We rent machines to laboratories, schools and small workshops, by the week or the month. Our customers want a robot arm that works beside people. Please design a seven-axis arm that senses torque at every joint, with a two-finger hand. We would take 2,000 a year.

The arm must reach at least 750 mm from its shoulder to the tool face. It must carry 2.3 kg in the fingers anywhere in that reach, through a whole shift. It should come back to a taught point within ±0.2 mm, and every joint should turn at 120°/s or more. The hand must take things up to 70 mm wide and hold them with 60 N. Arm and hand together may weigh 21 kg, because one driver sets them up. Use is indoors, to IP30.

It bolts to our tables with four M8 screws: a front pair 160 mm apart, and a back pair 88 mm apart and 132 mm behind. Two 6 mm dowels stand 138 mm apart, 79 mm behind the front pair. Customers bring their own tools, so the tool face must be ISO 9409-1-50-4-M6. Our controller gives 48 V, 10 A without end and 12.5 A for seconds, through one cable; the stop button plugs into the base. Usual work should take about 80 W. No cable may show between base and tool face, because cables get torn off.

If the power fails, the arm must stop and stay up, and one person must be able to free each joint without power. The arms get knocked in vans and against benches. Whatever takes the knocks must be replaceable on site with hand tools.

We aim to pay €12,000 for arm and hand, without the controller. You build small precision machines, and we know that your mills have three axes and that your assembly is done by hand.

# The design

**What the shoulder has to hold**

The worst case is the arm stretched level. Load and hand are 3 kg at about 0.95 m: 3 × 9.81 × 0.95 = 28 N·m. I estimate 12.4 kg of arm beyond the shoulder, centred about 0.38 m out, which adds 46 N·m. The shoulder pitch, J2, therefore needs about 74 N·m. By the same estimate the elbow, J4, needs 35 N·m and the wrist about 8 N·m.

For the reach I take 316 mm of upper arm, 384 mm of forearm, an 88 mm wrist offset and 107 mm to the tool face. The elbow axis could lie on the middle of the tubes, but two 110 mm tubes would then meet long before they fold flat. I set it 82.5 mm to one side. At −176° the tubes lie about 165 mm apart at the elbow, with 55 mm between them. Stretched, the shoulder-to-elbow line is 326.6 mm, elbow to wrist 392.8 mm and wrist to tool face 138.5 mm: 858 mm in all.

**Two drives for seven joints**

A planetary gear with 3 arcmin of play would move the tool face by 858 × 0.00087 = 0.75 mm, which rules it out at ±0.2 mm. I use strain wave reducers. The price decides that there are only two sizes of drive: four large ones for J1 to J4 and three small ones for J5 to J7. Seven large ones would be simpler still, but the wrist would grow from 88 to 110 mm, where weight hurts most.

The large motor gives 0.7 × 120 × 0.7 = 59 N·m at the joint without end, and its reducer is rated at 52 N·m with a peak of 113. I limit the joint to 87 N·m. At 150°/s the motor turns at 25 × 120 = 3,000 rpm, under its 3,400. The small drive gives 0.25 × 100 × 0.7 = 17.5 N·m through a reducer rated at 10. One crossed roller bearing per joint takes the tilting load.

J2's 74 N·m is over the reducer's rating. A bigger reducer would widen the links round it: the drive's rim is 100 mm across, and a 110 mm link with 4.3 mm walls has 101.4 mm inside. I keep the size in the model, but J2 needs its own drive in wider shells. With a tenth to spare on my estimate, that is a reducer rated at 82 N·m or more, a motor that gives 82 / (120 × 0.7) = 0.98 N·m at 20 × 120 = 2,400 rpm, and a joint board for more than the 5 A of the others.

Motor current would be the cheap way to sense torque. But a reducer that loses 30% hides about 16 N·m at its rating, or 18 N at the tool face. So strain gauges sit after the gear. In the large drives the output shaft has a steel barrel of 21 mm with an 18 mm bore. At 87 N·m its shear stress is 87,000 × 10.5 / 8,787 = 104 MPa, enough for a clear signal. In the small drives twelve spokes, about 2.6 mm wide, do the same.

That barrel also winds up by about 0.2°, or 3 mm at the tool face. A thin tube therefore runs from the true output back through the hollow motor to a second encoder ring. One circular board reads the motor's ring on one face and the output's on the other.

The tube is also the way for the cables, with 15 mm of bore in the large drives and 10 mm in the small ones. Power, brake supply and CAN run from board to board. The wires are tied at both ends of each drive, so that ±166° of twist spreads over their whole length in the bore.

**Shells that close round the drives**

A closed link would need a bent core that can't be drawn, and its wires would have to be plugged in blind. Milling 17 hollow pieces for 2,000 arms is 34,000 a year, too much for this price. So the links are die-cast A380 shells with walls of 3.5 to 4.3 mm, parted along the drives' axes.

Each drive has wedge grooves, and ribs in the shells close into them with 0.02 mm of grip on each flank; only the outputs of J6 and J7 are piloted and screwed on instead. Steel blocks in notches carry the torque: when the brake slips at 107 N·m, 107 / (2 × 0.0492) = 1,090 N each in a large drive. Apart from the wrist's web and a few screw seats, only the ribs' flanks, the pockets and the parting faces need milling. The elbow's two axes are skew, so its parting face folds by 45°. On three-axis mills each leg is clamped and cut together with its own seat. The cover's short leg stays as cast, 0.3 mm clear, and a separate half ring clamps the roll drive.

The drives' housings are turned aluminium, and their shafts turned steel. At 48,000 insert blocks a year, pressing and sintering pays; the brake's star wheels are made the same way. Grey PC-ABS bumpers cover the elbow, forearm and wrist. Both elbow bumpers come from one mould.

**Standing still without power**

A friction brake would hold at once, but its magnet must pull off the whole clamping force. I drop a pin into a three-armed wheel on the motor shaft instead, and a 3 W solenoid lifts it. The price of this is a drop of up to 120°/120 = 1° in the large joints, or 15 mm at the tool face from J2 alone.

A pin that falls at speed would shock the reducer, so the wheel slips under disc springs: 0.15 × 220 N × 27 mm × 120 = 107 N·m at the joint. That is over the load, but only 5% under the reducer's peak of 113, and a friction of 0.16 or the gear's own losses would pass it. J1, J3 and J4 carry less than J2 and need weaker springs, whose force has to be worked out before release. The small joints slip at about 26 N·m.

To free J1 to J5, a 4 mm rod with a wedge point lifts the pin through a hole in the shell or, for J4, in the bumper. A spring under the rod's handle pushes it out when let go, so that the pin drops again. The rod's front 40 mm are ground to 3 mm wide and stay 4 mm high, because in J5 a screw of the drive's cap leaves only 3.6 mm beside the plunger. Soft plugs close the holes, and the rod's point prises them out. J6 and J7 are pushed through their slip clutches. J5 can't count on that, because the hand gives little lever when it lies near J5's axis.

**Two fingers from one pinion**

A motor for each finger would cost twice, and pivoting fingers would tilt their pads. One worm gear motor turns a 26-tooth pinion of module 1 between two racks. The force is 1.8 / (2 × 0.013) = 69 N at each finger, and twice that at peak. Each finger moves 40 mm on a size 9 rail. At peak the runner sees 138 N × 0.08 m = 11 N·m, against its rated 18.6. The motor has only Hall sensors, which saves an encoder; it finds its zero against two dowels.

**Building and opening it**

Each drive is built and wired on the bench. From the base outward, one half shell goes on the last drive, the next drive is laid in and plugged, and the other half closes the link. Flange, grip and hand follow, and the bumpers come last. A bumper comes off with two or four screws, on the wrist after its cap is prised out. The output encoder ring is held by a set screw, so a board can be changed without opening the gear. The boards are ordered in panels, whose rails carry the fiducials.

**Verdicts**

- Reach: met, 858 mm against 750.
- 2.3 kg anywhere, through a shift: missed. Stretched level, J2 needs 74 N·m against 52 rated, so as drawn the outer part of the reach is for short moves only. J2's own drive must mend that, and the heat of all the drives over a shift is to be tested.
- ±0.2 mm: to be tested.
- 120°/s: met by the motors' speed, 150 and 180°/s, except at J2. Its larger motor is still to be chosen, and tested under full load.
- Torque sensing at every joint: fitted; the lightest touch it feels is to be tested.
- Hand: met, 80 mm against 70 and 69 N against 60.
- Working beside people: not shown. A risk assessment to ISO 10218 and ISO/TS 15066 has to set the speeds and forces, also for the fingers' 138 N at peak, and the contacts have to be measured.
- Mass: met by the model, 18.7 kg of 21 by estimate; to be added up again with J2's larger drive and the shoulder's bumpers.
- IP30: missed. The release holes (4.2 mm) are plugged, and the hole in the base's front and the bumper vents are at most 2.4 mm wide, so that a 2.5 mm probe stays out. But it still gets in at the finger slots. They need screens that let the fingers travel their 40 mm, which have to be worked out.
- Table, tool face and stop button: met. The foot's M8 holes are 160 and 88 mm apart, with 132 mm between the pairs, and its 6 mm dowel holes 138 mm apart, 79 mm behind the front pair. The tool face has four M6 on 50 mm, a 31.5 mm pilot and a 6 mm pin hole. The button plugs into an M12 socket in the base.
- 48 V supply: one cable, but not shown to suffice. Four large joints at full load and speed would take 4 × 52 × 2.62 / 0.7 = 779 W of the 480, so the controller must share out the power; its limits have to be worked out with J2's larger motor.
- 80 W: to be tested.
- Hidden cables: met. The hand's short lead leaves the flange body 20 mm before the tool face and would show there, so the hand's two shells rise over it and close round its plug. A rib in each shell holds the lead's bend, so that it can't slip out or turn.
- Stopping without power: not yet met, and to be tested. From rest the pins hold after a drop of about 1° if the clutches' friction is 0.15, but at 0.10 J2's clutch would hold only 71 N·m, under the 74 it needs. A moving arm also runs on while the clutches slip. J2's larger reducer allows a stiffer clutch, which must hold and stop the arm even at 0.10; its run-on has to be worked out.
- Freeing each joint: J1 to J5 have the rod, but the arm must be held meanwhile. The rod's spring has to be pressed all the time. That leaves one hand for the arm, which at J2 can weigh 74 / 0.858 = 86 N at the tool face; whether one person manages it is to be tested. J6 needs about 26 / 0.246 = 106 N at the fingers, plus the load, and J7 about 26 / 0.206 = 126 N at each end of the hand. The gears' own friction comes on top. These two are to be tested, and need holes for the rod too if one person can't push them.
- Knocks: missed in part. The bumpers can be replaced on site, but the shoulder, the widest place, has none, and its castings hold the drives. It needs screwed-on bumpers too, one on each side of J2, which must share the 2.3 kg still free with J2's larger drive. Their shape and screw seats have to be worked out together with J2's wider shells. The bumpers' strength is to be tested.
- Price and 2,000 a year: not costed. Two drive sizes, cast shells, the shared mould and the simple hand motor serve them; J2's own drive will cost more. Makers' quotes and assembly hours have to be added up against the €12,000 before release.

Five things named above aren't in the model that follows: J2's own drive with its clutch and wider shells, the weaker clutch springs, the shoulder's bumpers, the screens for the finger slots, and the release rod with its sprung handle. The arm can't be released without them.

design.py (build123d, millimetres) builds the pieces and their assembly, and ends with product, the parts list, where each made piece names the folder of its shop programs. Its other words: bodies: what moves as one, the first standing still; joins: how the copies of a body hold; joints: a tree, each at 0 in the pose drawn; stops: copies that meet at the end of a range; couples: gears, screws, belts and cables; order: each copy with the way it comes from, and how far; show: about six seconds of the product at work; stands: false if it is held, hung or bolted down; mounted: what a wall, door or bench holds; yearly: how many are made in a year; spec: the ratings, loads, sizes and flows of such a product; drives: what moves each axis; tools: tool points with their payload; harnesses: wires and cables with their ends, holds and runs, cut to length. Part 1 of 4:

FILE: design.py
"""Seven-axis torque-sensing arm with a two-finger hand. Millimetres and degrees."""

import functools
import math
from types import SimpleNamespace

from build123d import *


# ---------------------------------------------------------------- axes
SHOULDER_HIGH, UPPER_ARM, FOREARM, ELBOW_OFFSET, WRIST_OFFSET, FLANGE_DROP = 333, 316, 384, 82.5, 88, 107
HAND_TURN = -45
# For each axis: offset from the one before, twist against it, and length along itself.
CHAIN = ((0, 0, SHOULDER_HIGH), (0, -90, 0), (0, 90, UPPER_ARM), (ELBOW_OFFSET, 90, 0), (-ELBOW_OFFSET, -90, FOREARM), (0, 90, 0), (WRIST_OFFSET, 90, 0))
RANGES = ((-166, 166), (-101, 101), (-166, 166), (-176, -4), (-166, 166), (-1, 215), (-166, 166))
POSE = (-8, 2, 2, -96, 2, 100, 2)

# ---------------------------------------------------------------- skin of the links
ARM_R, WRIST_R = 55, 44
WALL, FOREARM_WALL, WRIST_WALL, COVER_WALL = 4.3, 4, 3.5, 2.5
INSIDE_R, INSIDE_BLEND = 1.4, 4  # round the square and the blunt inside corners of mouldings
STOCK = 0.4  # cast on parting faces and on the wrist's web, and milled off
SEAM, SEAM_BEVEL = 0.4, 12  # half the gap between two links, and the slope of their rims
BASE_HIGH, SHOULDER_LEG, ELBOW_LEG, FOREARM_LEG, WRIST_SEAM, FLANGE_SEAM = 141, 192, 124, 260, 14, 52
ELBOW_LEAN, ELBOW_BARREL, FORK_BARREL, WRIST_BARREL, FORK_COVER_END = 45, 68, 72, 30, -138
ELBOW_KNEE = -ELBOW_OFFSET / math.sin(math.radians(ELBOW_LEAN))
ELBOW_START = ELBOW_KNEE + ELBOW_OFFSET - ELBOW_LEG

# A row is one section of a link: its two ends on the parting face (across, along; across, along), its half width, where between
# the ends it is widest, and how full it is toward each end (2 is an ellipse). The skin follows the rows as a spline follows its polygon.
SHOULDER_ROWS = (
    (55, -SHOULDER_LEG, -55, -SHOULDER_LEG, 55, 0.5, 2, 2),
    (55, -170, -55, -171, 55, 0.5, 2, 2),
    (55, -145, -55, -150, 55, 0.5, 2, 2),
    (55, -115, -55, -128, 55, 0.5, 2, 2),
    (47, -96, -58, -105, 55, 0.47, 2.3, 2),
    (17, -85, -65, -82, 53, 0.38, 2.8, 2),
    (-6, -77, -83, -60, 51, 0.38, 2.8, 2),
    (-14, -67, -110, -44, 51, 0.43, 2.5, 2),
    (-14, -60, -130, -20, 52, 0.49, 2.2, 2),
    (-12, -55, -132, 16, 55, 0.52, 2, 2.1),
    (-9, -55, -112, 47, 55, 0.52, 2, 2.2),
    (-7, -55, -78, 55, 55, 0.5, 2, 2),
    (-5, -55, -48, 55, 55, 0.5, 2, 2),
    (-3, -55, -24, 55, 55, 0.5, 2, 2),
    (0, -55, 0, 55, 55, 0.5, 2, 2),
)
# Three more numbers lean a section, narrow its second end and shear its first end. The elbow's parting face is folded, and its sections lean with it.
ELBOW_ROWS = (
    (-55, ELBOW_START, 55, ELBOW_START, 55, 0.5, 2, 2, 0),
    (-55, -148, 55, -148, 55, 0.5, 2, 2, 0),
    (-55, -137, 55, -137, 55, 0.5, 2, 2, 0, 0, 20),
    (-56, -114, 56, -114, 55, 0.5, 2, 2, 14, 0, 34),
    (-35, -88, 60, -89, 46, 0.5, 2, 2, 33, 0, 14),
    (-6, -74, 65, -75, 36, 0.5, 2, 2, 42, 0, 3),
    (6, -65, 65, -65, 32, 0.5, 2.2, 2.2, 45),
    (5, -54, 65, -54, 34, 0.5, 2.4, 2.4, 45),
    (3, -42, 66, -42, 39, 0.5, 2.6, 2.6, 45),
    (3, -22, 66, -22, 44, 0.5, 2.6, 2.6, 45),
)
FOREARM_ROWS = (
    (-55, -FOREARM_LEG, 55, -FOREARM_LEG, 55, 0.5, 2, 2),
    (-55, -236, 55, -238, 55, 0.5, 2, 2),
    (-55, -208, 55, -216, 55, 0.5, 2, 2),
    (-54, -176, 59, -190, 54, 0.5, 2, 2),
    (-32, -148, 68, -164, 50, 0.52, 2.2, 2.1),
    (10, -131, 78, -141, 41, 0.55, 2.5, 2.3),
    (43, -114, 85, -118, 31, 0.5, 2.6, 2.5),
    (51, -90, 90, -92, 27, 0.4, 2.6, 2.5),
    (53, -66, 96, -66, 26, 0.35, 2.6, 2.5),
    (53, -46, 102, -46, 27, 0.33, 2.6, 2.5),
    (49, -32, 108, -32, 32, 0.33, 2.6, 2.4),
    (47, -16, 108, -16, 36, 0.33, 2.6, 2.2),
)
BRIDGE_ROWS = (
    (-12, 12, 28, 12, 37, 0.3, 3, 3),
    (-12, 30, 28, 30, 34, 0.3, 3, 3),
    (-12, 46, 28, 46, 28, 0.3, 3, 3),
    (-12, 62, 28, 62, 32, 0.3, 3, 3),
    (-12, 80, 28, 80, 34, 0.3, 3, 3),
)
# The base's sections run from its front to its tail and are widest beside the first axis.
BASE_ROWS = (
    (72, 0, -129, 0, 72, None, 2, 6, 0, 0.36),
    (68, 28, -126, 18, 68, None, 2, 6, 0, 0.36),
    (64, 56, -123, 38, 64, None, 2, 6, 0, 0.35),
    (61, 80, -121, 54, 62, 0.35, 2, 6, 0, 0.35),
    (59, 92, -118, 66, 61, 0.36, 2, 5, 0, 0.35),
    (57, 100, -92, 84, 57, 0.41, 2, 2.8, 0, 0.2),
    (55, 110, -62, 104, 55, 0.47, 2, 2, 0, 0),
    (55, 120, -55, 119, 55, None, 2, 2, 0, 0),
    (55, 130, -55, 130, 55, None, 2, 2, 0, 0),
    (55, BASE_HIGH, -55, BASE_HIGH, 55, None, 2, 2, 0, 0),
)
SECTION_POINTS = 32
COLUMN = ((44, -FLANGE_SEAM), (44, -36, 20), (40.5, -20, 10), (45, -7, 20), (42.5, 48, 200), (37, 86))  # the wrist's upright body: radius, height, blend
KEYPAD_HIGH, KEYPAD_LEAN = 76, 8
WEB_SLOT_R, WEB_SLOT_WIDE, WEB_SLOT_SPAN = 37, 5.5, 96  # its round ends lead the free edge of the wrist's web into the wall

# Screws between the halves, apart from those in the drives' blocks: across, along, and the way to the wall that their boss joins.
BOSS_R, SINK_D, SCREW_SEAT, DRAFT = 4.6, 6.2, 6, 1.5
SHOULDER_SCREWS = ((-55, 47, 90), (-120, 4, 180), (-67, -66, 220), (16, -93, 70))
ELBOW_SCREWS = ((50, 47, 90), (51, -96, -10), (-30, -98.5, 138))
FOREARM_SCREWS = ((-43, -176, 160), (58, -166, -25), (30, -129, 120), (62, -70, 180), (56, 40, 90))
WRIST_SCREWS = ((123, 54, 0), (53, 54, 180))
BASE_SCREWS = ((49.5, 94, 0), (-49.5, 94, 180))
CLAMP_TOP = -98  # the half ring that closes an elbow link on its roll drive

# ---------------------------------------------------------------- bumpers and caps
ELBOW_BUMPER = ((ELBOW_BARREL, 55.4, 13), (84, 55, 12), (87, 54.1, 11), (89.5, 52.2, 10), (105, 34, 0))  # height, radius, reach of the nose
ELBOW_CAP_R, ELBOW_CAP_SEAT, ELBOW_CAP_TOP, ELBOW_CAP_SCREW = 32, 103, 110, 21
BUMPER_SCREW_R, BUMPER_SINK, BUMPER_FLOOR, LUG_DEEP = 47, 5.2, 2.5, 6
VENT_R, VENT_D, VENT_STEP = 54, 1.8, 11  # their draft widens the vents to 2.4, which keeps a 2.5 mm probe out
GATE_RELIEF, GATE_ROOM = 0.6, 5  # depth and width of the room for a trimmed gate's stub
FORK_BUMPER = ((45.5, FORK_BARREL - 2), (44.8, 100, 14), (27.5, 125))
WRIST_BUMPER = ((43.6, WRIST_BARREL), (43.2, 38, 6), (27.5, 51))
FORK_SCREWS = ((40.7, 0), (-40.7, 0), (20, -100), (-20, -100))  # x and z
WRIST_BUMPER_SCREWS = ((0, 16), (0, -16))
WRIST_CAP_R, WRIST_CAP_DOME, WRIST_CAP_SUNK, WRIST_CAP_HOLE, HOOK_BARB = 25.5, 7, 1.5, 22.5, 0.5

# ---------------------------------------------------------------- base
FOOT_HIGH, FOOT_WALL, FOOT_SLOPE, FOOT_FRONT = 12, 5.5, 0.8, 34
FOOT_HALF = ((FOOT_FRONT, 64), (4, 97, 14), (-138, 68, 22), (-154, 30, 60))
FOOT_BOLTS, FOOT_BOLT_D = ((-7, 80), (-139, 44)), 9  # four M8 screws to the table
FOOT_PINS, FOOT_PIN_D = ((-86, 69),), 6
FOOT_SCREWS, FOOT_WEBS = ((-12, 57), (-60, 47), (-106, 32)), ((27, 50),)
FOOT_DOWELS, FOOT_DOWEL = ((-36, 51),), (4, 12)  # a round and a diamond pin locate the base body on its foot
DIAMOND_HEAD, DIAMOND_LAND, DIAMOND_WAIST = (3.95, 6.5), 0.8, 3  # its head lets the two holes' distance stray by 0.12
RESISTOR, RESISTOR_FOOT, RESISTOR_TAGS, RESISTOR_HOLES = (14, 27, 14), (27, 2), 44, (19.8, 18.3)  # braking resistor
RESISTOR_X, RESISTOR_PAD = -87, 13.8
LEDGE_HALF, LEDGE_THICK = ((10, 54), (-60, 41), (-103, 24, 8)), 7
CHIN_SCREW = (50, 6.5)
CHIN_HOLE, CHIN_HOLE_D = (70.5, 0, 14), 2.4  # the small hole low in the middle of the front
LIGHT_X, LIGHT_WIDE, LIGHT_TOP = 7, 14, 84
LIGHT_SECTION = ((77, FOOT_HIGH + 0.4), (78, 18, 4), (65, LIGHT_TOP - 0.2, 3), (57, LIGHT_TOP - 0.2), (66, FOOT_HIGH + 0.4))
SOCKET_HIGH, STOP_SOCKET_X, NETWORK_SOCKET_X = 38, -24, -58
BASE_BOARD_HALF, BASE_BOARD_HIGH = ((18, 58, 3), (-2, 58, 3), (-10, 26, 4), (-72, 26, 3)), 21
BASE_BOARD_SCREWS = ((8, 36), (-64, 19))
BOARD_THICK = 1.6

# ---------------------------------------------------------------- keypad; heights count from the top of the wrist
KEYPAD_R, KEYPAD_BRIM, KEYPAD_TOP, KEYPAD_UNDER = 34, 35.5, 1.2, -1.3
KEYPAD_BRIM_LOW, KEYPAD_BRIM_HIGH, KEYPAD_TONGUE = -5, -3, 20
KEY_INNER, KEY_OUTER, KEY_GAP, KEY_TOP, PAD_R, KEY_LIGHT_R = 18, 29, 9, 2.6, 15, 4.5
KEYMAT_R, KEYMAT_THICK, KEYPAD_BOARD_TOP, KEYPAD_SCREW_R, KEYPAD_BOSS_R = 31.5, 1.2, -6, 25, 2.4

# ---------------------------------------------------------------- flange, grip and hand; z counts from the tool flange's face toward the fingers
FLANGE_BODY_R, FLANGE_BODY_END, FLANGE_ROOM_R, FLANGE_WEB, FLANGE_LID, FLANGE_SCREW_R = 43, -12, 35.5, 4, -7, 39
TOOL_R, TOOL_BOLT_R, TOOL_PILOT_R, TOOL_PILOT_DEEP, TOOL_PIN_D = 31.5, 25, 15.75, 5, 6  # ISO 9409-1-50-4-M6
PILOT_PLAY = 0.08  # off the diameter of the hand's pilot, so that it goes in together with the pin
FLAT_Y, FLAT_Z, FLAT_WIDE, PORT_Z = 41, -19, 22, -20  # flats for the grip and the tool socket
GRIP_HALF, GRIP_SPLIT, GRIP_TOP, GRIP_BOTTOM, GRIP_SLOPE, GRIP_WALL = ((89, 19, 13), (16, 36)), -27, -47, -12, 8, 2
BRACKET_LONG, BRACKET_HIGH, BRACKET_WIDE, BRACKET_THICK, BRACKET_TOP = 25, 15, 20, 3, -29.5
GRIP_SCREW, GRIP_TIPS = (6.5, 60), 29.2
SIDE_BUTTON, SIDE_BUTTON_Y, TOP_BUTTON, TOP_BUTTON_Y = (26, 13), 60, (16, 5), 54
ADAPTER_THICK, STUD = 8, 5
HAND_WALL, HAND_SIDE, HAND_FACE, HAND_LEAN = 2.2, 12, 26, 4.5
HAND_OUTLINE = ((-97, -5, 12), (93, -5, 16), (103, 66, 11), (-103, 66, 11))
HAND_PANEL = ((-80, 2, 7), (80, 2, 7), (93, 63, 5), (-95, 63, 5))
HAND_HUMP, HAND_HUMP_THICK = ((-104, -29, 6), (-49.75, -29, 6), (-40, 10, 6), (-104, 10, 6)), 14  # hides the lead and closes round its plug
POCKET_LONG, POCKET_HIGH, POCKET_Z, POCKET_FLOOR = 142, 13, 16, 20.3
SLOT_LONG, SLOT_WIDE, HAND_SCREW_Y = 140, 22, 22
SLOT_BRIDGE = 24  # covers the pinion
FRAME_LONG, FRAME_WIDE, FRAME_TOP, FRAME_THICK, FRAME_POST = 182, 34, 33, 5, (9, 26.8)
GEARHEAD, GEARHEAD_SCREW, HAND_MOTOR_R, HAND_MOTOR_END, HAND_SHAFT_R = (28, 27, 23), (10, 9), 10, 70, 4
MODULE, PINION_TEETH, TEETH_TOP, TEETH_WIDE, BACKLASH = 1, 26, 42, 6, 0.08
PINION_HUB_R, PINION_HUB_LONG, CROSS_PIN_D = 7, 8, 3
RAIL_START, RAIL_LONG, RAIL_WIDE, RAIL_HIGH, RAIL_HOLES = 15.5, 80, 9, 6.5, (25.5, 45.5, 65.5, 85.5)  # size 9 miniature rail
RUNNER, RUNNER_HOLES, RUNNER_Y = (20, 39.9, 8), (15, 16), 35.5  # its long runner
RACK_BACK, RACK_FROM, RACK_TO, RACK_SCREWS = 19, -50, 43, ((16.6, 16), (16.6, 28), (16.6, 40))
# Two dowels in the frame stop the first rack, and through the pinion the second. The closed stop lies past the place where the pads meet, so that they still press.
STOP_DOWEL, STOP_X, OVERTRAVEL = (4, 12), 13, 0.8
CARRIAGE_TOP, CARRIAGE_THICK, CARRIAGE_FROM, CARRIAGE_TO, CARRIAGE_LUG, CARRIAGE_END = 48, 5, 13, 47, 20, 75
CARRIAGE_SIDE = -11.5
FINGER_TRAVEL, FINGER_WIDE, FINGER_SCREW = 40, 20, (5, 70)
FINGER_OUTLINE = ((20, 58), (26, 58), (26, 77, 5), (15, 98, 12), (12, 131, 2), (6, 131), (6, 111.5, 4), (3.5, 108, 3), (3.5, 97, 8), (13, 78.5, 2), (20, 78.5, 3.5))
TIP_SQUARE, TIP_THICK, TIP_Z = 18, 6, 123
HAND_BOARD, HAND_BOARD_Y, HAND_BOARD_POST, HAND_BOARD_SCREWS = (32, 56), -60, 5, (25, 48)
LEAD_END, LEAD_R, LEAD_PLUG_R = -86, 3, 4.5
LEAD_RIB = (-12.8, 1.5)  # height and thickness of the ribs in the hump that close round the lead below its bend

# ---------------------------------------------------------------- drives
PITCH = {2: 0.4, 2.5: 0.45, 3: 0.5, 4: 0.7, 6: 1, 8: 1, 16: 1.5, 20: 1.5}
CLEAR = {2: 2.4, 2.5: 2.9, 3: 3.4, 4: 4.5, 6: 6.6}
CAP_HEAD = {2: (3.8, 1.5), 2.5: (4.5, 2), 3: (5.5, 2.5), 4: (7, 3), 6: (10, 5)}  # ISO 4762: head and key
DRILL_POINT = math.tan(math.radians(31))
SLIP, TIGHT, LEAD = 0.02, 0.01, 0.4  # on the radius: play of a pilot or bonded seat, interference of a press fit; lead-in chamfer
CENTRED = 0.01  # on the radius: play of the pilots that centre a flexspline
FLOAT = 0.2  # gap at a face that must not touch, so that its neighbour takes the load
# A rib's flanks, the blocks' pockets and the parting face are milled in one setting. The rib is wider than its groove, and wedges just before the halves meet.
GROOVE_HALF, GROOVE_FLANK, RIB_GRIP, RIB_UNDER, RIB_DRAFT, RIB_STOCK, NOTCH_UNDER = 3, 15, 0.02, 0.5, 5, 0.3, 0.3  # the halves are drawn shut
BLOCK_WIDE, BLOCK_LONG, BLOCK_THICK, BLOCK_CORNER, BLOCK_PLAY, BLOCK_SEAT = 12, 12, 6, 1.7, 0.1, 13
NOTCH_WIDE = BLOCK_WIDE - 3 * TIGHT  # the ground blocks are pressed into their notches
MAIN_HALF, SEAL_WIDE, RING_PITCH, RELIEF = 4, 4, 1, 1.5
CUP_FLOOR, CUP_WALL, CUP_SPIGOT, ABUTMENT_THICK = -3, 0.5, 1.4, 3
BOND_GAP, BOND_LAND = 0.2, 2  # the circular spline is centred by two lands, bonded between them, and keyed by four dowels
DOWEL_BED = 0.2  # play of those dowels in the spline; the same compound fills it, so that all four bear and none pulls the spline off centre
COVER_THICK, COVER_BOSS = 3, 5

# Heights in a drive count from its main bearing toward the motor. Pairs are radii (inner, outer) or heights (low, high); screw circles are (thread, radius).
LARGE = SimpleNamespace(  # axes 1 to 4
    name="Large", rim=50, root=46.5, rim_half=7, spacing=33, seam=12, ratio=120,
    main=(32, 40), nose=-12, thread=31, seal=(22.5, 26), waist=(40, 14), ring_top=(40.7, 13), ring_screws=(2.5, 43.2),
    spline=35, spline_z=(14, 26), cup=25.4, boss=(10.5, 17.5), cup_screws=(4, 14), wave=11.5, wave_z=(17, 25),
    floor=(-50, -44), tube=(7.5, 8.5), bore=9, flank=49, runout=7.938 / 2, spline_dowel=(4, 12), spline_circle=31,
    clutch=(12.5, 15.5), disc=(12.75, 19.8, 0.5), disc_free=1.3, disc_fitted=0.7, discs=2,
    front_bearing=(12.5, 14.4, 18.5, 7), front_z=29, back_bearing=(10, 11.9, 16, 7),
    stator=(18.2, 34), stack=(42, 57), winding=4.5, rotor=12, wheel_seat=11, wheel=27, post=28, pin=24.5,
    motor_wall=37, motor_flange=45.5, motor_screws=(3, 42.5), motor_top=67, cover=39.5, cover_screws=(2, 36.8), mouth=34.3,
)
SMALL = SimpleNamespace(  # axes 5 to 7
    name="Small", rim=38, root=35.5, rim_half=6, spacing=25, seam=9, ratio=100,
    main=(22.5, 30.5), nose=-9.5, thread=22, seal=(13, 17), waist=(28.5, 8.5), ring_top=(30.8, 10.5), ring_screws=(2, 33),
    spline=25, spline_z=(9, 18), cup=17.8, boss=(7.5, 12.5), cup_screws=(2.5, 10), wave=8, wave_z=(11, 17),
    floor=(-16.5, -10.5), tube=(5, 6), bore=6.5, flank=37.6, runout=6.35 / 2, spline_dowel=(2.5, 6), spline_circle=21.5,
    clutch=(10, 13), disc=(10.2, 15.85, 0.4), disc_free=1.1, disc_fitted=0.6, discs=1,
    front_bearing=(8.5, 9.95, 13, 5), front_z=21, back_bearing=(7.5, 8.95, 12, 5),
    stator=(14.6, 25), stack=(33, 41), winding=3.5, rotor=9, wheel_seat=8.5, wheel=24.5, post=25, pin=22.5,
    motor_wall=34.5, motor_screws=(2.5, 31.8), motor_top=50, cover=34.5, cover_screws=(2.5, 31.8), mouth=29.3,
)
CONE_TIP, SHAFT_FLANGE, FAR_FLANGE, SHAFT_PILOT, TIP_SCREW_R, TUBE_FLANGE_THICK, TUBE_SCREW_R = 25, 5, 7, 3, 18, 2, 12.2
BARREL_ROOT = 1  # radius between the output shaft's barrel and its flanges
ANCHOR_R, ANCHOR_HIGH, ANCHOR_WALL, TIE_POST, TIE_POST_HIGH, BUNDLE_R = 15, 4, 1.6, (2, 4), 4, 2
SPOKE_R, SPOKE_HOLE, MOUNT_R, MOUNT_PILOT, GAUGE_SUNK = 20.5, 8, 26, 3, 1
CUP_SCREW_FLOOR = 1.5  # a small output housing is recessed to this under the flexspline's screws, so that their heads clear the wire anchor
GAUGE_CHIP = (2, 2, 0.45)  # the amplifier on a torque sensor's foil
CLOCK_DOWEL = (3, 8)  # fixes the zero of the wrist, the flange body and the tool flange
# The star wheel slips between its hub's flange and disc springs, so that a pin that drops at speed does not shock the reducer. With a friction of 0.15,
# 220 N give 0.9 N m on the large drives (107 N m at the joint), and 81 N give 0.26 N m on the small ones (26 N m): over the load, under the reducer's peak.
WHEEL_THICK, WHEEL_UNDER, WHEEL_ARM, WHEEL_PLAY, CLUTCH_FLANGE, CLUTCH_STEP = 2, 2, 6, 0.03, 1, 0.4
# The electronics are alike on both sizes; their heights count from the top of the motor cover, and the solenoid stands on +x.
ROD_R, ROD_CIRCLE, ROD_HIGH, ROD_SPIGOT = 2.5, 31.2, 12, 3
BOARD_R, BOARD_HOLE, SOLENOID_NOTCH, LEAD_NOTCH, LEAD_ANGLE = 37, 9.5, (17, 16), (24, 8), 270
# Each encoder ring has two tracks of 32 and 31 pole pairs on a steel back. The field of their 1.5 mm poles falls to a thousandth within 3.3 mm,
# so each chip reads only the ring on its own face of the board.
ENCODER_R, ENCODER_TRACK_R, ENCODER_THICK, ENCODER_CHIP, ENCODER_GAP = 17, 13.5, 2.5, 0.9, 0.5
ENCODER_HUB, ENCODER_LIP, SET_SCREW, SET_SCREW_HIGH = 6.5, 0.8, (2.5, 3), 4.2  # the set screw gets thread locker and only 0.05 N m (100 N), which the thin tube bears
MOTOR_ENCODER_Z, OUTPUT_ENCODER_Z = ROD_HIGH - ENCODER_CHIP - ENCODER_GAP, ROD_HIGH + BOARD_THICK + ENCODER_CHIP + ENCODER_GAP  # their magnet faces
CAP_Z, CAP_THICK, CAP_R, CAP_HOLE = 22, 2, 15, 7
SOLENOID, SOLENOID_FOOT, SOLENOID_SCREWS, PIN_R, PIN_STROKE = (10, 14, 24), (26, 2), (6, 20), 2, 3
# Without power, a 4 mm rod with a wedge point, its front ground to 3 mm wide to pass the cap's screw on axis 5, lifts a plunger by its head: through a hole in the back shell on axes 1 to 3, in the lower elbow's bumper on axis 4, and in the forearm's front shell on axis 5
RELEASE_ROD, RELEASE_HOLE, PLUNGER_HEAD = 4, 4.2, (4.5, 1.2)
RELEASE_SPOT, RELEASE_SUNK = 5.6, 2  # a cast flat, on which the drill starts square
RELEASE_PLUG = (5.2, 2, 2)  # the plug's head across, its height, and the length of its stem
RELEASE_SKEW = 12  # of the elbow's rod against the radius, so that its point passes the wires on the axis

X, Y, Z = Vector(1, 0, 0), Vector(0, 1, 0), Vector(0, 0, 1)
ELBOW_PULL = X.rotate(Axis.Y, ELBOW_LEAN)


# ================================================================ helpers
def outline(points, plane=Plane.XZ):
    """A closed sketch through the points; a third number rounds that corner."""
    with BuildSketch(plane) as sketch:
        with BuildLine():
            Polyline([point[:2] for point in points], close=True)
        make_face()
        for u, v, radius in (point for point in points if len(point) > 2):
            fillet(sketch.vertices().sort_by_distance((u, v, 0))[0], radius)
    return sketch.sketch


def broken(points):
    """A lathe profile of (radius, height); a third number is the chamfer at that corner."""
    out = []
    for before, (r, z, *edge), after in zip([points[-1], *points], points, [*points[1:], points[0]]):
        for other in (before, after) if edge else ():
            share = edge[0] / math.dist((r, z), other[:2])
            out.append((r + (other[0] - r) * share, z + (other[1] - z) * share))
        out += [] if edge else [(r, z)]
    return out


def ring(inner, outer, low, high, edge=0):
    """The lathe profile of a plain ring."""
    return [(r, z, edge) if edge and r else (r, z) for r, z in ((inner, low), (outer, low), (outer, high), (inner, high))]


def spun(points, place=Location()):
    """The solid of a profile about the z axis of a place."""
    return Solid.revolve(outline(points).face(), 360, Axis.Z).moved(place)


def prism(points, plane, low, high):
    """The solid of an outline between two heights above its plane."""
    return Solid.extrude(outline(points, plane.offset(low)).face(), plane.z_dir * (high - low))


def oblong(length, width, radius=0, at=(0, 0)):
    """The corners of a rectangle about a point."""
    corners = [(at[0] + u * length / 2, at[1] + v * width / 2) for u, v in ((-1, -1), (1, -1), (1, 1), (-1, 1))]
    return [(*corner, radius) for corner in corners] if radius else corners


def inset(points, by):
    """An anticlockwise outline moved inward; its rounded corners follow."""
    out = []
    for before, (u, v, *radius), after in zip([points[-1], *points], points, [*points[1:], points[0]]):
        first, second = (Vector(u, v) - Vector(*before[:2])).normalized(), (Vector(*after[:2]) - Vector(u, v)).normalized()
        shift = Vector(0, 0, 1).cross(first + second) * by / (1 + first.dot(second))
        out.append((u + shift.X, v + shift.Y, *(max(r - by * math.copysign(1, first.cross(second).Z), 0.6) for r in radius)))
    return out


def tiers(points, plane, *levels):
    """A drafted solid: the outline at each level (height, inset), joined by straight walls."""
    return Solid.make_loft([outline(inset(points, by), plane.offset(high)).wire() for high, by in levels], ruled=True)


def taper(length, degrees=DRAFT):
    return abs(length) * math.tan(math.radians(degrees))


def peg(radius, tip, root, place=Location(), draft=DRAFT):
    """A drafted boss or core pin along z, with that radius at its tip."""
    return spun([(0, tip), (radius, tip), (radius + taper(root - tip, draft), root), (0, root)], place)


def both_sides(half):
    """The points, and their mirror images across the first axis in reverse."""
    return [*half, *((u, -v, *rest) for u, v, *rest in half[::-1])]


def circle_of(radius, count, start=0):
    """Evenly spaced points on a circle."""
    return [polar(radius, start + 360 * k / count) for k in range(count)]


def polar(radius, degrees):
    return radius * math.cos(math.radians(degrees)), radius * math.sin(math.radians(degrees))


def holes(points, top, way, d, depth, tap=0, sink=None, ream=False, blind=False, plane=Plane.XY):
    """A pattern of like holes, entered at the height top and running up (way 1) or down (-1). tap: length of thread; sink: counterbore (across, deep)."""
    return SimpleNamespace(starts=[plane.from_local_coords((u, v, top)) for u, v in points], way=plane.z_dir * way, d=d, depth=depth, tap=tap, sink=sink, ream=ream, blind=blind)


def drill(*patterns):
    """Takes hole patterns out of the piece that is being built."""
    cutters = []
    for p in patterns:
        r = p.d / 2
        core = r - PITCH[p.d] / 2 if 0 < p.tap < p.depth else r
        mouth = [(p.sink[0] / 2, 0), (p.sink[0] / 2, p.sink[1]), (r, p.sink[1])] if p.sink else [(r, 0)]
        step = [(r, p.tap), (core, p.tap)] if core < r else []
        cutter = spun([(0, 0), *mouth, *step, (core, p.depth), (0, p.depth + p.blind * core * DRILL_POINT)])
        cutters += [cutter.moved(Plane(start, z_dir=p.way).location) for start in p.starts]
    add(cutters, mode=Mode.SUBTRACT)


def flat_parting(across, along, lean=0):
    """A point of a flat parting face, and the way square to it."""
    return Vector(0, across, along), Vector(1, 0, 0)


def folded_parting(across, along, lean=ELBOW_LEAN):
    """The same on the elbow's parting face, which holds both of its skew axes."""
    slope, past = math.radians(ELBOW_LEAN), max(along, ELBOW_KNEE)
    return Vector(ELBOW_OFFSET + past * math.sin(slope), across, past * math.cos(slope) + along - past), Vector(1, 0, 0).rotate(Axis.Y, lean)


def wrist_parting(along, high, lean=0):
    """The same on the wrist's parting face."""
    return Vector(along, high, 0), Vector(0, 0, 1)


def base_plane(across, along, lean=0):
    """The same on the base's plane of symmetry."""
    return Vector(across, 0, along), Vector(0, 1, 0)


def bridge_plane(across, along, lean=0):
    """The same on the plane of symmetry of the wrist's bridge."""
    return Vector(along, 0, across), Vector(0, 1, 0)


def eased(rows):
    """Twice as many rows, nearer to the spline that has the given ones as its polygon."""
    out = [rows[0]]
    for before, row, after in zip(rows, rows[1:], [*rows[2:], None]):
        out.append([(p + q) / 2 for p, q in zip(before, row)])
        out.append([(p + q * 6 + r) / 8 for p, q, r in zip(before, row, after)] if after else row)
    return out


def section_points(first, second, crest, wide, full_first, full_second, narrowing, shear):
    points = []
    for c, s in circle_of(1, SECTION_POINTS):
        end, full = (first, full_first) if c > 0 else (second, full_second)
        boxy = 1 - (2 ** (2 / full) - 1) ** 2
        reach = math.sqrt(2 / (1 + math.sqrt(1 - 4 * boxy * (c * s) ** 2)))
        points.append(crest + (end - crest) * abs(c) * reach * (1 - boxy * abs(s) / 16) + wide * s * reach * (1 + narrowing * min(c, 0) * reach) + shear * s * max(c, 0) ** 3)
    return points


@functools.cache
def skin(rows, plane, wall=0):
    """The smooth body through the rows; with a wall, the room inside it, which runs out past both ends."""
    laid, wires, half = [], [], SECTION_POINTS // 2
    for a0, a1, b0, b1, wide, share, full_a, full_b, lean, narrowing, shear in ((*row, 0, 0, 0)[:11] for row in rows):
        (first, square), (second, _) = plane(a0, a1, lean), plane(b0, b1)
        laid.append([first, second, first + (second - first) * (share or a0 / (a0 - b0)), square * wide, full_a, full_b, narrowing, Y.cross(square) * taper(wide, shear)])
    grid = [section_points(*row) for row in eased(eased(eased(laid)))[::4]]
    start = half // 2 if rows[0][5] == 0.5 else 0
    for i, section in enumerate(grid):
        before, after = grid[max(i - 1, 0)], grid[min(i + 1, len(grid) - 1)]
        square = (section[half // 2] - section[0]).cross(section[half] - section[0]).normalized()
        hand = math.copysign(1, square.dot(sum(after, Vector()) - sum(before, Vector())))
        end, points = (i == len(grid) - 1) - (i == 0), []
        for k, point in enumerate(section):
            onward = square * hand if end else after[k] - before[k]
            outward = (section[(k + 1) % len(section)] - section[k - 1]).cross(onward).normalized() * hand
            points.append(point - outward * wall + square * hand * end * wall / 4)
        points = points[start:] + points[:start]
        ways = [((points[k + 1] - points[k - 1]) * 8 - points[k + 2] + points[k - 2]) / 12 for k in (0, half)]
        arcs = ((points[: half + 1], ways), (points[half:] + points[:1], [way + way.cross(square) * 1e-4 for way in ways[::-1]]))  # a trace of a corner keeps the sections in step
        wires.append(Wire([Edge.make_spline(arc, ends, parameters=list(range(half + 1)), scale=False) for arc, ends in arcs]))
    return Solid.make_loft(wires)


# ================================================================ link shells
def drive_place(size, seam, toward_motor, square):
    """Where a drive lies in a link: by the middle of the seam, the way to its motor, and the way square to the link's parting face."""
    return Plane(Vector(seam) - toward_motor * size.seam, square, toward_motor).location


def link_of(parting, screws, *seats, pull=X):
    """A link's parting face, screws and seats. A seat is a drive's size and place, whether the link holds its motor side, and the link's radius there."""
    grooves = [(size, place * Pos(0, 0, size.spacing * motor), radius) for size, place, motor, radius in seats]
    rims = [(place * Pos(0, 0, size.seam) * Rot(0 if motor else 180, 0, 0), radius) for size, place, motor, radius in seats]
    return SimpleNamespace(parting=parting, screws=screws, pull=pull, drives=[seat[1] for seat in seats], grooves=grooves, rims=rims)


ELBOW_AXIS = Plane(X * ELBOW_OFFSET, ELBOW_PULL, Y)  # its y points at the neck
FORK_AXIS = Plane((0, 0, 0), X, Y)
COLUMN_AXIS = Plane(X * WRIST_OFFSET, Z, Y)
KEYPAD = Plane((WRIST_OFFSET, KEYPAD_HIGH, 0), X.rotate(Axis.Z, -KEYPAD_LEAN), Y.rotate(Axis.Z, -KEYPAD_LEAN))
LEG_SEAT = (LARGE, drive_place(LARGE, -Z * SHOULDER_LEG, Z, X), True, ARM_R)
BASE = link_of(flat_parting, BASE_SCREWS, (LARGE, drive_place(LARGE, Z * BASE_HIGH, Z, X), False, ARM_R))
SHOULDER = link_of(flat_parting, SHOULDER_SCREWS, LEG_SEAT, (LARGE, drive_place(LARGE, (0, 0, 0), Y, X), False, ARM_R))
UPPER = link_of(flat_parting, SHOULDER_SCREWS, (LARGE, drive_place(LARGE, (0, 0, 0), -Y, X), True, ARM_R), LEG_SEAT)
UPPER_ELBOW = link_of(folded_parting, ELBOW_SCREWS, (LARGE, drive_place(LARGE, -Z * ELBOW_LEG, -Z, X), False, ARM_R), (LARGE, drive_place(LARGE, ELBOW_AXIS.origin, -Y, ELBOW_PULL), False, ARM_R), pull=ELBOW_PULL)
LOWER_ELBOW = link_of(folded_parting, ELBOW_SCREWS, (LARGE, drive_place(LARGE, ELBOW_AXIS.origin, Y, -ELBOW_PULL), True, ARM_R), (SMALL, drive_place(SMALL, -Z * ELBOW_LEG, -Z, X), False, ARM_R), pull=ELBOW_PULL)
FORE = link_of(flat_parting, FOREARM_SCREWS, (SMALL, drive_place(SMALL, -Z * FOREARM_LEG, Z, -X), True, ARM_R), (SMALL, drive_place(SMALL, Y * WRIST_SEAM, Y, -X), True, WRIST_R))
WRIST = link_of(wrist_parting, WRIST_SCREWS, (SMALL, drive_place(SMALL, (WRIST_OFFSET, -FLANGE_SEAM, 0), Y, Z), True, WRIST_R), pull=-Z)
WRIST_OUTPUT = drive_place(SMALL, -Z * WRIST_SEAM, -Z, X)
FLANGE_OUTPUT = drive_place(SMALL, Z * (FLANGE_SEAM - FLANGE_DROP), -Z, X)
WRIST_WEB = SMALL.seam - SMALL.floor[0] - WRIST_SEAM


def rib_half(size, radius):
    """Half the width of a finished rib."""
    return GROOVE_HALF + RIB_GRIP + (radius - size.root) * taper(1, GROOVE_FLANK)


def seat_rib(size, reach):
    """The rib that closes into a drive's groove, as it is cast, out to the link's wall."""
    tip, half = size.root + RIB_UNDER, rib_half(size, size.flank) + RIB_STOCK
    return spun(both_sides([(tip, half - taper(size.flank - tip, RIB_DRAFT)), (reach, half + taper(reach - size.flank, RIB_DRAFT))]), Rot(0, 0, 20))


def runout_centre(size, radius):
    """The middle of a round of the run-out's size that touches a rib's flank at that radius: its radius and height."""
    out, up = polar(size.runout, 90 + GROOVE_FLANK)
    return radius + out, rib_half(size, radius) + up


def rib_flanks(size):
    """What is milled away beside a rib: the wedge's flanks, each with a round run-out in the wall."""
    inner, (middle, high) = size.root - 4, runout_centre(size, size.flank)
    corners = [(middle, high + size.runout), (inner, high + size.runout), *((r, rib_half(size, r)) for r in (inner, size.flank))]
    with BuildSketch(Plane.XZ) as cut:
        with BuildLine():
            Polyline(corners)
            ThreePointArc(corners[-1], (middle + size.runout, high), corners[0])
        make_face()
    return [Solid.revolve(cut.sketch.face(), 360, Axis.Z).moved(Rot(turn, 0, 35)) for turn in (0, 180)]


def waisted(points, plane, reach):
    """A solid across a parting face, with draft to both sides."""
    return tiers(points, plane, (-reach, -taper(reach)), (0, 0), (reach, -taper(reach)))


def block_lug(size, place, reach=0):
    """Metal round an insert block's screws, where the link's wall stands too far off; with a reach, round the block too."""
    with BuildPart(mode=Mode.PRIVATE) as lug:
        add(waisted(oblong(13.5, 7.8, 2, (size.root + 0.7, 0)), Plane.YZ, WRIST_R))
        if reach:
            add(waisted(oblong(reach - size.root, BLOCK_LONG + 4, 2, ((reach + size.root) / 2, 0)), Plane.YZ, WRIST_R))
        add(spun(ring(0, size.rim + 1.1, -20, 20)), mode=Mode.SUBTRACT)
    return lug.part.moved(place)


def block_places(size):
    """The two insert blocks of a groove; their threads run along x."""
    return [Rot(0, 0, turn) * Pos(0, size.root - NOTCH_UNDER + BLOCK_THICK / 2, 0) for turn in (0, 180)]


def block_screws(link, side):
    """The head seats of the screws that draw one half of a link onto its blocks."""
    seats = [groove * block * Rot(0, turn, 0) * Pos(0, 0, BLOCK_SEAT) for size, groove, _ in link.grooves for block in block_places(size) for turn in (90, -90)]
    return [place for place in seats if place.z_axis.direction.dot(link.pull) * side > 0]


def boss_planes(link):
    """Where the other screws cross the parting face; x points at the wall."""
    out = []
    for u, v, way in link.screws:
        point, toward = link.parting(u, v)[0], link.parting(u + polar(1, way)[0], v + polar(1, way)[1])[0]
        out.append(Plane(point, toward - point, link.pull))
    return out


def rim_bevel(place, radius):
    return spun([(0, -3), (radius + 1, -3), (radius + 1, SEAM - taper(1, SEAM_BEVEL)), (radius - 7, SEAM + taper(7, SEAM_BEVEL)), (0, SEAM + taper(7, SEAM_BEVEL) + taper(radius - 7, 5))], place * Rot(0, 0, 20))


BLOCK_POCKET = oblong(BLOCK_THICK + 2 * BLOCK_PLAY + 2, BLOCK_LONG + 2 * BLOCK_PLAY, BLOCK_CORNER + BLOCK_PLAY, (-1, 0))


def pocket_cores(size, groove):
    """The blocks' pockets as they are cast where a lug makes the rib heavy."""
    floor = BLOCK_WIDE / 2 - STOCK
    core = tiers(BLOCK_POCKET, Plane.YZ, (-floor, 2 * STOCK), (0, STOCK), (floor, 2 * STOCK))
    return [core.moved(groove * block) for block in block_places(size)]


def cored(link, seat):
    """Whether a screw's sunk seat is cast; on an elbow body's skew seat it is drilled."""
    return not 0 < seat.z_axis.direction.dot(link.pull) < 0.9


def hollowed(link, outside, rooms, inside, parted):
    """Adds a link's whole shell to the piece that is being built: its skin less the room, with ribs, bosses and sunk screw seats. The die is parted so far from the finished face."""
    ribs = [seat_rib(size, radius - 1).moved(groove) for size, groove, radius in link.grooves]
    boss = [(-BOSS_R, 0.8 - BOSS_R, BOSS_R - 0.6), (11, -BOSS_R - 1.5), (11, BOSS_R + 1.5), (-BOSS_R, BOSS_R - 0.8, BOSS_R - 0.6)]
    bosses = [tiers(boss, plane, (parted, slim), (reach, slim - taper(reach))) for plane in boss_planes(link) for reach, slim in ((ARM_R, 0), (-ARM_R, 1.6))]
    with BuildPart(mode=Mode.PRIVATE) as room:
        for part in rooms:
            add(part)
        for feature in (*ribs, *bosses, *inside):
            add(feature, mode=Mode.SUBTRACT)
    for part in outside:
        add(part)
    add(room.part.solids().sort_by(SortBy.VOLUME)[-1], mode=Mode.SUBTRACT)
    add([rim_bevel(*rim) for rim in link.rims], mode=Mode.SUBTRACT)
    seats = block_screws(link, 1) + block_screws(link, -1) + [plane.offset(SCREW_SEAT).location for plane in boss_planes(link)]
    add([peg(SINK_D / 2, 0, ARM_R - SCREW_SEAT, place) for place in seats if cored(link, place)], mode=Mode.SUBTRACT)


def shell_holes(link, side, where=lambda point: True):
    """The holes that are drilled in one half: the front (side 1) takes the heads, the back the threads."""
    out = []
    for place in block_screws(link, side):
        sunk = 0 if cored(link, place) else 32
        out.append(holes([(0, 0)], sunk, -1, CLEAR[3], sunk + BLOCK_SEAT - BLOCK_WIDE / 2, sink=sunk and (SINK_D, sunk), plane=Plane(place)))
    for plane in boss_planes(link):
        out.append(holes([(0, 0)], 0, 1, CLEAR[3], SCREW_SEAT, plane=plane) if side > 0 else holes([(0, 0)], 0, -1, 3, 8.5, tap=7, blind=True, plane=plane))
    return [pattern for pattern in out if where(pattern.starts[0])]


def half_space(link, side, stock=0, relief=0):
    """All that lies on one side of a link's parting face, with the stock on that face; a relief sets a folded face's short leg back."""
    far = 600
    if link.parting is not folded_parting:
        return prism(oblong(2 * far, 2 * far), Plane((0, 0, 0), z_dir=link.pull * side), -stock, far)
    leg = side * (relief or -stock)
    knee = (leg, -ELBOW_OFFSET + (leg * ELBOW_PULL.X + side * stock) / -ELBOW_PULL.Z)
    top = (knee[0] + taper(far / 2, ELBOW_LEAN), knee[1] + far / 2)
    return prism([(knee[0], -far), knee, top, (side * far, top[1]), (side * far, -far)], Plane.XZ, -far, far)


def half_of(whole, *within):
    """The part of a shell that lies within all of these."""
    with BuildPart() as half:
        add(whole)
        for space in within:
            add(space, mode=Mode.INTERSECT)
    return half.part


def seated(blank, patterns, grooves):
    """A casting with its ribs' flanks and its blocks' pockets milled, and its holes drilled."""
    with BuildPart() as piece:
        add(blank)
        for size, groove, _ in grooves:
            add([prism(BLOCK_POCKET, Plane.YZ, -BLOCK_WIDE / 2, BLOCK_WIDE / 2).moved(groove * block) for block in block_places(size)], mode=Mode.SUBTRACT)
            add([flank.moved(groove) for flank in rib_flanks(size)], mode=Mode.SUBTRACT)
        drill(*patterns)
    return piece.part


def drilled(blank, patterns):
    with BuildPart() as piece:
        add(blank)
        drill(*patterns)
    return piece.part


def lug_pair(axis, inner, top, at=0, wide=11):
    """Two lugs under the rim of a barrel, for a bumper's screws."""
    shape, reach = oblong(wide, LUG_DEEP + 4, 2, (at, top - LUG_DEEP / 2 + 2)), 12
    lug = tiers(shape, Plane.YZ, (inner, 0), (inner + reach, -taper(reach, 4)))
    return [half.moved(axis.location) for half in (lug, lug.mirror(Plane.YZ))]


# ---------------------------------------------------------------- base
def above_foot(lift=0):
    """All that lies above the foot's top, which rises a little to both ends for the shells' draft."""
    return prism([(-200, FOOT_HIGH + lift + taper(200, FOOT_SLOPE)), (0, FOOT_HIGH + lift), (200, FOOT_HIGH + lift + taper(200, FOOT_SLOPE)), (200, 200), (-200, 200)], Plane.XZ, -200, 200)


@functools.cache
def base_sockets():
    """The seats of the supply, stop, enabling and network sockets on the base's skin, with their threads."""
    out = {}
    for name, x, way, thread in (("supply", 0, -X, 20), ("stop", STOP_SOCKET_X, -Y, 16), ("enable", STOP_SOCKET_X, Y, 16), ("network", NETWORK_SOCKET_X, Y, 20)):
        point, normal = max(skin(BASE_ROWS, base_plane).find_intersection_points(Axis((x, 0, SOCKET_HIGH), way)), key=lambda hit: hit[0].dot(way))
        out[name] = (Plane(point + normal * 0.1, Z.cross(normal), normal), thread)
    return out


@functools.cache
def base_shell(parted):
    with BuildPart(mode=Mode.PRIVATE) as ledge:
        add(prism(oblong(150, 200, at=(-75, 0)), Plane.XY, -5, 30))
        add(above_foot(LEDGE_THICK), mode=Mode.SUBTRACT)
        add(prism(both_sides(LEDGE_HALF), Plane.XY, -10, 40), mode=Mode.SUBTRACT)
    with BuildPart() as shell:
        hollowed(BASE, [skin(BASE_ROWS, base_plane)], [skin(BASE_ROWS, base_plane, WALL)], [ledge.part], parted)
        # Sunk seats that graze the skin open to the side, so that no knife edge stands there.
        for x, y, z in [seat.position for side in (1, -1) for seat in block_screws(BASE, side)] + [(BLOCK_SEAT + 1, y, z) for y, z, _ in BASE_SCREWS]:
            out = math.copysign(1, x)
            add(tiers(oblong(10, SINK_D - 1.2, at=(y + math.copysign(5, y), z)), Plane.YZ, (x + out / 2, 0), (x + out * 24, -taper(24))), mode=Mode.SUBTRACT)
    return shell.part


def cast_base_body(stock=0):
    feet = [holes([(x, y)], FOOT_HIGH + taper(x, FOOT_SLOPE) - 0.1, 1, 4, LEDGE_THICK + 0.2, tap=LEDGE_THICK + 0.2) for x, y in both_sides(FOOT_SCREWS)]
    ports = [holes([(0, 0)], 0.2, -1, thread, WALL + 3, tap=WALL + 3, plane=plane) for plane, thread in base_sockets().values()]
    dowels = [holes([(x, y)], FOOT_HIGH + taper(x, FOOT_SLOPE) - 0.1, 1, FOOT_DOWEL[0], LEDGE_THICK + 0.2, ream=True) for x, y in both_sides(FOOT_DOWELS)]
    return half_of(base_shell(stock), half_space(BASE, -1, stock), above_foot()), shell_holes(BASE, -1) + feet + ports + dowels


CHIN_SEATS = [Plane((FOOT_FRONT + 4, side * CHIN_SCREW[0], CHIN_SCREW[1]), Y, X) for side in (1, -1)]


def front_relief():
    """The chin hangs in front of the foot, and the status lights stand in notches at the parting face."""
    rise = functools.partial(taper, degrees=FOOT_SLOPE)
    under = [(-5, -5), (90, -5), (90, SEAM + rise(90 - FOOT_FRONT)), (FOOT_FRONT, SEAM), (FOOT_FRONT, FOOT_HIGH + rise(FOOT_FRONT))]
    notch = [(LIGHT_WIDE + 0.1, FOOT_HIGH + 2 * rise(FOOT_FRONT) - rise(LIGHT_WIDE)), (LIGHT_WIDE + 0.1, LIGHT_TOP), (-5, LIGHT_TOP + rise(20))]
    return prism(under + notch, Plane.XZ, -120, 120)


def cast_base_front(stock=0):
    with BuildPart() as front:
        add(half_of(base_shell(-stock), half_space(BASE, 1, stock)))
        with BuildPart(mode=Mode.PRIVATE) as lugs:
            add([tiers(oblong(20, 12, 2, (side * (CHIN_SCREW[0] + 5), CHIN_SCREW[1] - 1)), Plane.YZ, (FOOT_FRONT, 0), (60, -1)) for side in (1, -1)])
            add(skin(BASE_ROWS, base_plane, WALL / 2), mode=Mode.INTERSECT)
        add(lugs.part)
        add(front_relief(), mode=Mode.SUBTRACT)
        add([peg(SINK_D / 2, 0, 30, seat.location) for seat in CHIN_SEATS], mode=Mode.SUBTRACT)
    middle = holes([(0, 0)], 0, -1, CHIN_HOLE_D, WALL + 2, plane=Plane(CHIN_HOLE, Y, X))
    return front.part, [*shell_holes(BASE, 1), middle, *(holes([(0, 0)], 0, -1, CLEAR[3], 4, plane=seat) for seat in CHIN_SEATS)]


RESISTOR_SCREWS = oblong(*RESISTOR_HOLES)[::2]

def cast_base_foot():
    shape, roof = both_sides(FOOT_HALF), FOOT_HIGH - FOOT_WALL
    with BuildPart() as foot:
        add(tiers(shape, Plane.XY, (0, 0), (20, taper(20, 4))))
        add(above_foot(), mode=Mode.SUBTRACT)
        with BuildPart(mode=Mode.SUBTRACT):
            add(tiers(shape, Plane.XY, (-1, WALL), (roof, WALL + taper(roof, 4))))
            for points, radius in ((FOOT_BOLTS, 7.5), (FOOT_PINS, 7), (FOOT_SCREWS, 7), (FOOT_WEBS, 3.8)):
                add([peg(radius, -1, FOOT_HIGH, Pos(x, y)) for x, y in both_sides(points)], mode=Mode.SUBTRACT)
            for x, _ in FOOT_SCREWS:
                add(tiers(oblong(4, 200, at=(x, 0)), Plane.XY, (-1, 0), (FOOT_HIGH, -taper(FOOT_HIGH, 3))), mode=Mode.SUBTRACT)
        add([peg(3.5, BASE_BOARD_HIGH, FOOT_HIGH - 1, Pos(x, y)) for x, y in both_sides(BASE_BOARD_SCREWS)])
        add(tiers(oblong(RESISTOR_FOOT[0] + 1, RESISTOR[1] + 1, 2, (RESISTOR_X, 0)), Plane.XY, (FOOT_HIGH, -0.2), (RESISTOR_PAD, 0)))
        for points, radius, tip in ((FOOT_SCREWS, 4, 5), (FOOT_BOLTS, 3.8, FOOT_HIGH - 2), (FOOT_PINS, 2.3, FOOT_HIGH - 2)):
            add([peg(radius, tip, -1, Pos(x, y)) for x, y in both_sides(points)], mode=Mode.SUBTRACT)
    through = FOOT_HIGH + 2.5
    return foot.part, [
        holes(both_sides(FOOT_BOLTS), 0, 1, FOOT_BOLT_D, through),
        holes(both_sides(FOOT_PINS), 0, 1, FOOT_PIN_D, through, ream=True),
        holes(both_sides(FOOT_DOWELS), roof, 1, FOOT_DOWEL[0], through - roof, ream=True),
        holes([(RESISTOR_X + x, y) for x, y in RESISTOR_SCREWS], RESISTOR_PAD, -1, 3, RESISTOR_PAD - roof, tap=RESISTOR_PAD - roof),
        holes(both_sides(FOOT_SCREWS), 5, 1, CLEAR[4], through - 5),
        holes(both_sides(BASE_BOARD_SCREWS), BASE_BOARD_HIGH, -1, 3, 9, tap=7.5, blind=True),
        *(holes([(0, 0)], -4, -1, 3, 8.5, tap=7, blind=True, plane=seat) for seat in CHIN_SEATS),
    ]


def make_base_body():
    return seated(*cast_base_body(), BASE.grooves)


def make_base_front():
    return seated(*cast_base_front(), BASE.grooves)


def make_base_foot():
    return drilled(*cast_base_foot())


def make_status_light():
    """A hollow fin that opens toward the base's lamps."""
    middle, high = (LIGHT_TOP + FOOT_HIGH) / 2 + 0.1, LIGHT_TOP - FOOT_HIGH - 0.8
    sideways = Plane((0, 0, middle), X, Y)
    with BuildPart() as light:
        add(prism(LIGHT_SECTION, Plane.YZ, -LIGHT_WIDE, LIGHT_WIDE))
        add(tiers(oblong(LIGHT_WIDE, high), sideways, (56, 0), (80, taper(24, 0.7))), mode=Mode.INTERSECT)
        with BuildPart(mode=Mode.SUBTRACT) as room:
            add(prism([(50, 10), (76.5, 10), (61.7, LIGHT_TOP), (50, LIGHT_TOP)], Plane.YZ, -LIGHT_WIDE, LIGHT_WIDE))
            add(tiers(oblong(LIGHT_WIDE, high, 5), sideways, (54, COVER_WALL), (80, COVER_WALL + taper(26))), mode=Mode.INTERSECT)
            fillet(max(room.faces(), key=lambda face: face.normal_at().Y).edges(), INSIDE_R)
    return light.part


def bare_board(shape, screws, d):
    with BuildPart() as board:
        extrude(shape, BOARD_THICK, dir=Z)
        drill(holes(screws, 0, 1, d, BOARD_THICK))
    return board.part


def make_base_board():
    return bare_board(outline(both_sides(BASE_BOARD_HALF), Plane.XY), both_sides(BASE_BOARD_SCREWS), 3.2)


def make_braking_resistor():
    """A wire-wound resistor in an aluminium case, with a solder tag at each end."""
    (wide, long, high), (foot, thick) = RESISTOR, RESISTOR_FOOT
    with BuildPart() as resistor:
        extrude(outline(oblong(foot, long, 1), Plane.XY), thick)
        extrude(outline([(-wide / 2, 0), (wide / 2, 0), (wide / 2, high, 3), (-wide / 2, high, 3)]), long / 2, both=True)
        extrude(outline(oblong(1, 3, at=(0, high / 2))), RESISTOR_TAGS / 2, both=True)
        drill(holes(RESISTOR_SCREWS, 0, 1, 3.3, thick))
    return resistor.part


def make_panel_socket(thread, flange, front, back, mouth):
    """A round socket that screws into a wall; its mouth is round (a diameter) or oblong (a pair)."""
    with BuildPart() as socket:
        revolve(outline(broken([(0, -back), (thread / 2, -back, 0.6), (thread / 2, 0), (flange / 2, 0), (flange / 2, front, 0.6), (0, front)])), Axis.Z)
        with BuildSketch(Plane.XY.offset(front)):
            Rectangle(*mouth) if isinstance(mouth, tuple) else Circle(mouth / 2)
        extrude(amount=-front - 2, mode=Mode.SUBTRACT)
    return socket.part


def make_plug(mouth, grip, long, angled=False):
    """A round cable plug; its shoulder lies on the socket's front."""
    with BuildPart() as plug:
        revolve(outline(broken([(0, -4), (mouth / 2, -4, LEAD), (mouth / 2, 0), (grip / 2, 0, 0.6), (grip / 2, 11, 0.6), (grip / 2 - 2, 11), (grip / 2 - 2, long, 2), (0, long)])), Axis.Z)
        if angled:
            add(spun(broken(ring(0, grip / 2 - 4, 0, long, 1)), Pos(0, 0, long - grip / 2 + 2) * Rot(0, 90, 0)))
    return plug.part


# ---------------------------------------------------------------- shoulder and upper arm
@functools.cache
def shoulder_shell(upper, parted):
    link = UPPER if upper else SHOULDER
    lug = block_lug(LARGE, link.grooves[0][1] * Rot(0, 0, 180) if upper else link.grooves[1][1], ARM_R + 2)
    with BuildPart() as shell:
        hollowed(link, [skin(SHOULDER_ROWS, flat_parting)], [skin(SHOULDER_ROWS, flat_parting, WALL)], [lug], parted)
    return shell.part


def release_line(drive, turn=0, size=LARGE):
    """The axis of the rod that releases a brake; it lies on the solenoid, beside the plunger's neck."""
    return (drive * Pos(0, size.pin, cover_top(size) + SOLENOID[2] + RELEASE_ROD / 2) * Rot(0, 0, turn) * Pos(0, -1 - RELEASE_ROD / 2)).x_axis


def release_spot(drive, size=LARGE, rows=SHOULDER_ROWS, side=-1):
    """The flat round the hole in a back (side -1) or front shell through which a rod reaches under the head of a brake's plunger."""
    aim = release_line(drive, size=size).position
    mouth = max((point.X for point, _ in skin(rows, flat_parting).find_intersection_points(Axis(aim, X))), key=lambda x: x * side)
    return Plane((mouth - side * RELEASE_SUNK, aim.Y, aim.Z), Y + Z, X * side)


def make_release_plug():
    """A soft plug that closes a release hole; its head lies on z = 0."""
    (head, high, stem), r = RELEASE_PLUG, RELEASE_HOLE / 2
    return turned([(0, -stem), (r, -stem, 0.3), (r, 0), (head / 2, 0), (head / 2, high, 0.4), (0, high)])


def cast_shoulder_half(link, side, stock=0):
    spots = [release_spot(drive) for drive in link.drives[: 2 if link is UPPER else 1] if side < 0]
    with BuildPart() as half:
        add(half_of(shoulder_shell(link is UPPER, -side * stock), half_space(link, side, stock)))
        for spot in spots:
            add(peg(RELEASE_SPOT / 2, 0, WALL, spot.location, 3), mode=Mode.SUBTRACT)
    return half.part, shell_holes(link, side) + [holes([(0, 0)], 0, -1, RELEASE_HOLE, 10, plane=spot) for spot in spots]


def make_shoulder_front():
    return seated(*cast_shoulder_half(SHOULDER, 1), SHOULDER.grooves)


def make_shoulder_back():
    return seated(*cast_shoulder_half(SHOULDER, -1), SHOULDER.grooves)


def make_upper_arm_front():
    return seated(*cast_shoulder_half(UPPER, 1), UPPER.grooves)


def make_upper_arm_back():
    return seated(*cast_shoulder_half(UPPER, -1), UPPER.grooves)


# ---------------------------------------------------------------- elbow
def roof(axis, high, at):
    """All above a rim that falls away from the parting face by its draft, and has the given height at a distance from it."""
    ridge = high + taper(at, FOOT_SLOPE)
    return prism([(-80, ridge - taper(80, FOOT_SLOPE)), (0, ridge), (80, ridge - taper(80, FOOT_SLOPE)), (80, high + 80), (-80, high + 80)], Plane.XZ, -200, 200).moved(axis.location)


@functools.cache
def elbow_shell(lower, parted):
    link = LOWER_ELBOW if lower else UPPER_ELBOW
    turned = ELBOW_AXIS.location * Rot(0, 0, -60)
    lugs = lug_pair(ELBOW_AXIS, BUMPER_SCREW_R - 3.5, ELBOW_BARREL)
    for size, groove, _ in link.grooves:
        if size is SMALL:
            lugs += [block_lug(size, groove * Rot(0, 0, turn)) for turn in (0, 180)]
        elif abs(groove.z_axis.direction.Y) > 0.5:
            lugs.append(block_lug(size, groove * Rot(0, 0, 180), ARM_R))
    with BuildPart() as shell:
        outside = [spun(ring(0, ARM_R, 0, ELBOW_BARREL + 2), turned), skin(ELBOW_ROWS, folded_parting)]
        hollowed(link, outside, [spun(ring(0, ARM_R - WALL, -1, ELBOW_BARREL + 3), turned), skin(ELBOW_ROWS, folded_parting, WALL)], lugs, parted)
        add(roof(ELBOW_AXIS, ELBOW_BARREL, 0), mode=Mode.SUBTRACT)
        add(tiers(oblong(10, SINK_D - 1.2, at=(5, 0)), boss_planes(link)[-1], (30, 0), (50, -taper(20))), mode=Mode.SUBTRACT)  # takes the feather edge off the last screw's well
    return shell.part


def lug_holes(axis, points, high):
    """Tapped holes through the lugs under a bumper."""
    return [holes([(x, y)], high - taper(x, FOOT_SLOPE) + 0.1, -1, 2.5, LUG_DEEP + 2, tap=LUG_DEEP + 1.2, blind=True, plane=axis) for x, y in points]


def cast_elbow_body(link, stock=0):
    return half_of(elbow_shell(link is LOWER_ELBOW, -stock), half_space(link, 1, stock)), shell_holes(link, 1) + lug_holes(ELBOW_AXIS, [(BUMPER_SCREW_R, 0)], ELBOW_BARREL)


COVER_RELIEF = 0.3  # the short leg of a cover's parting face stays as cast, clear of the body
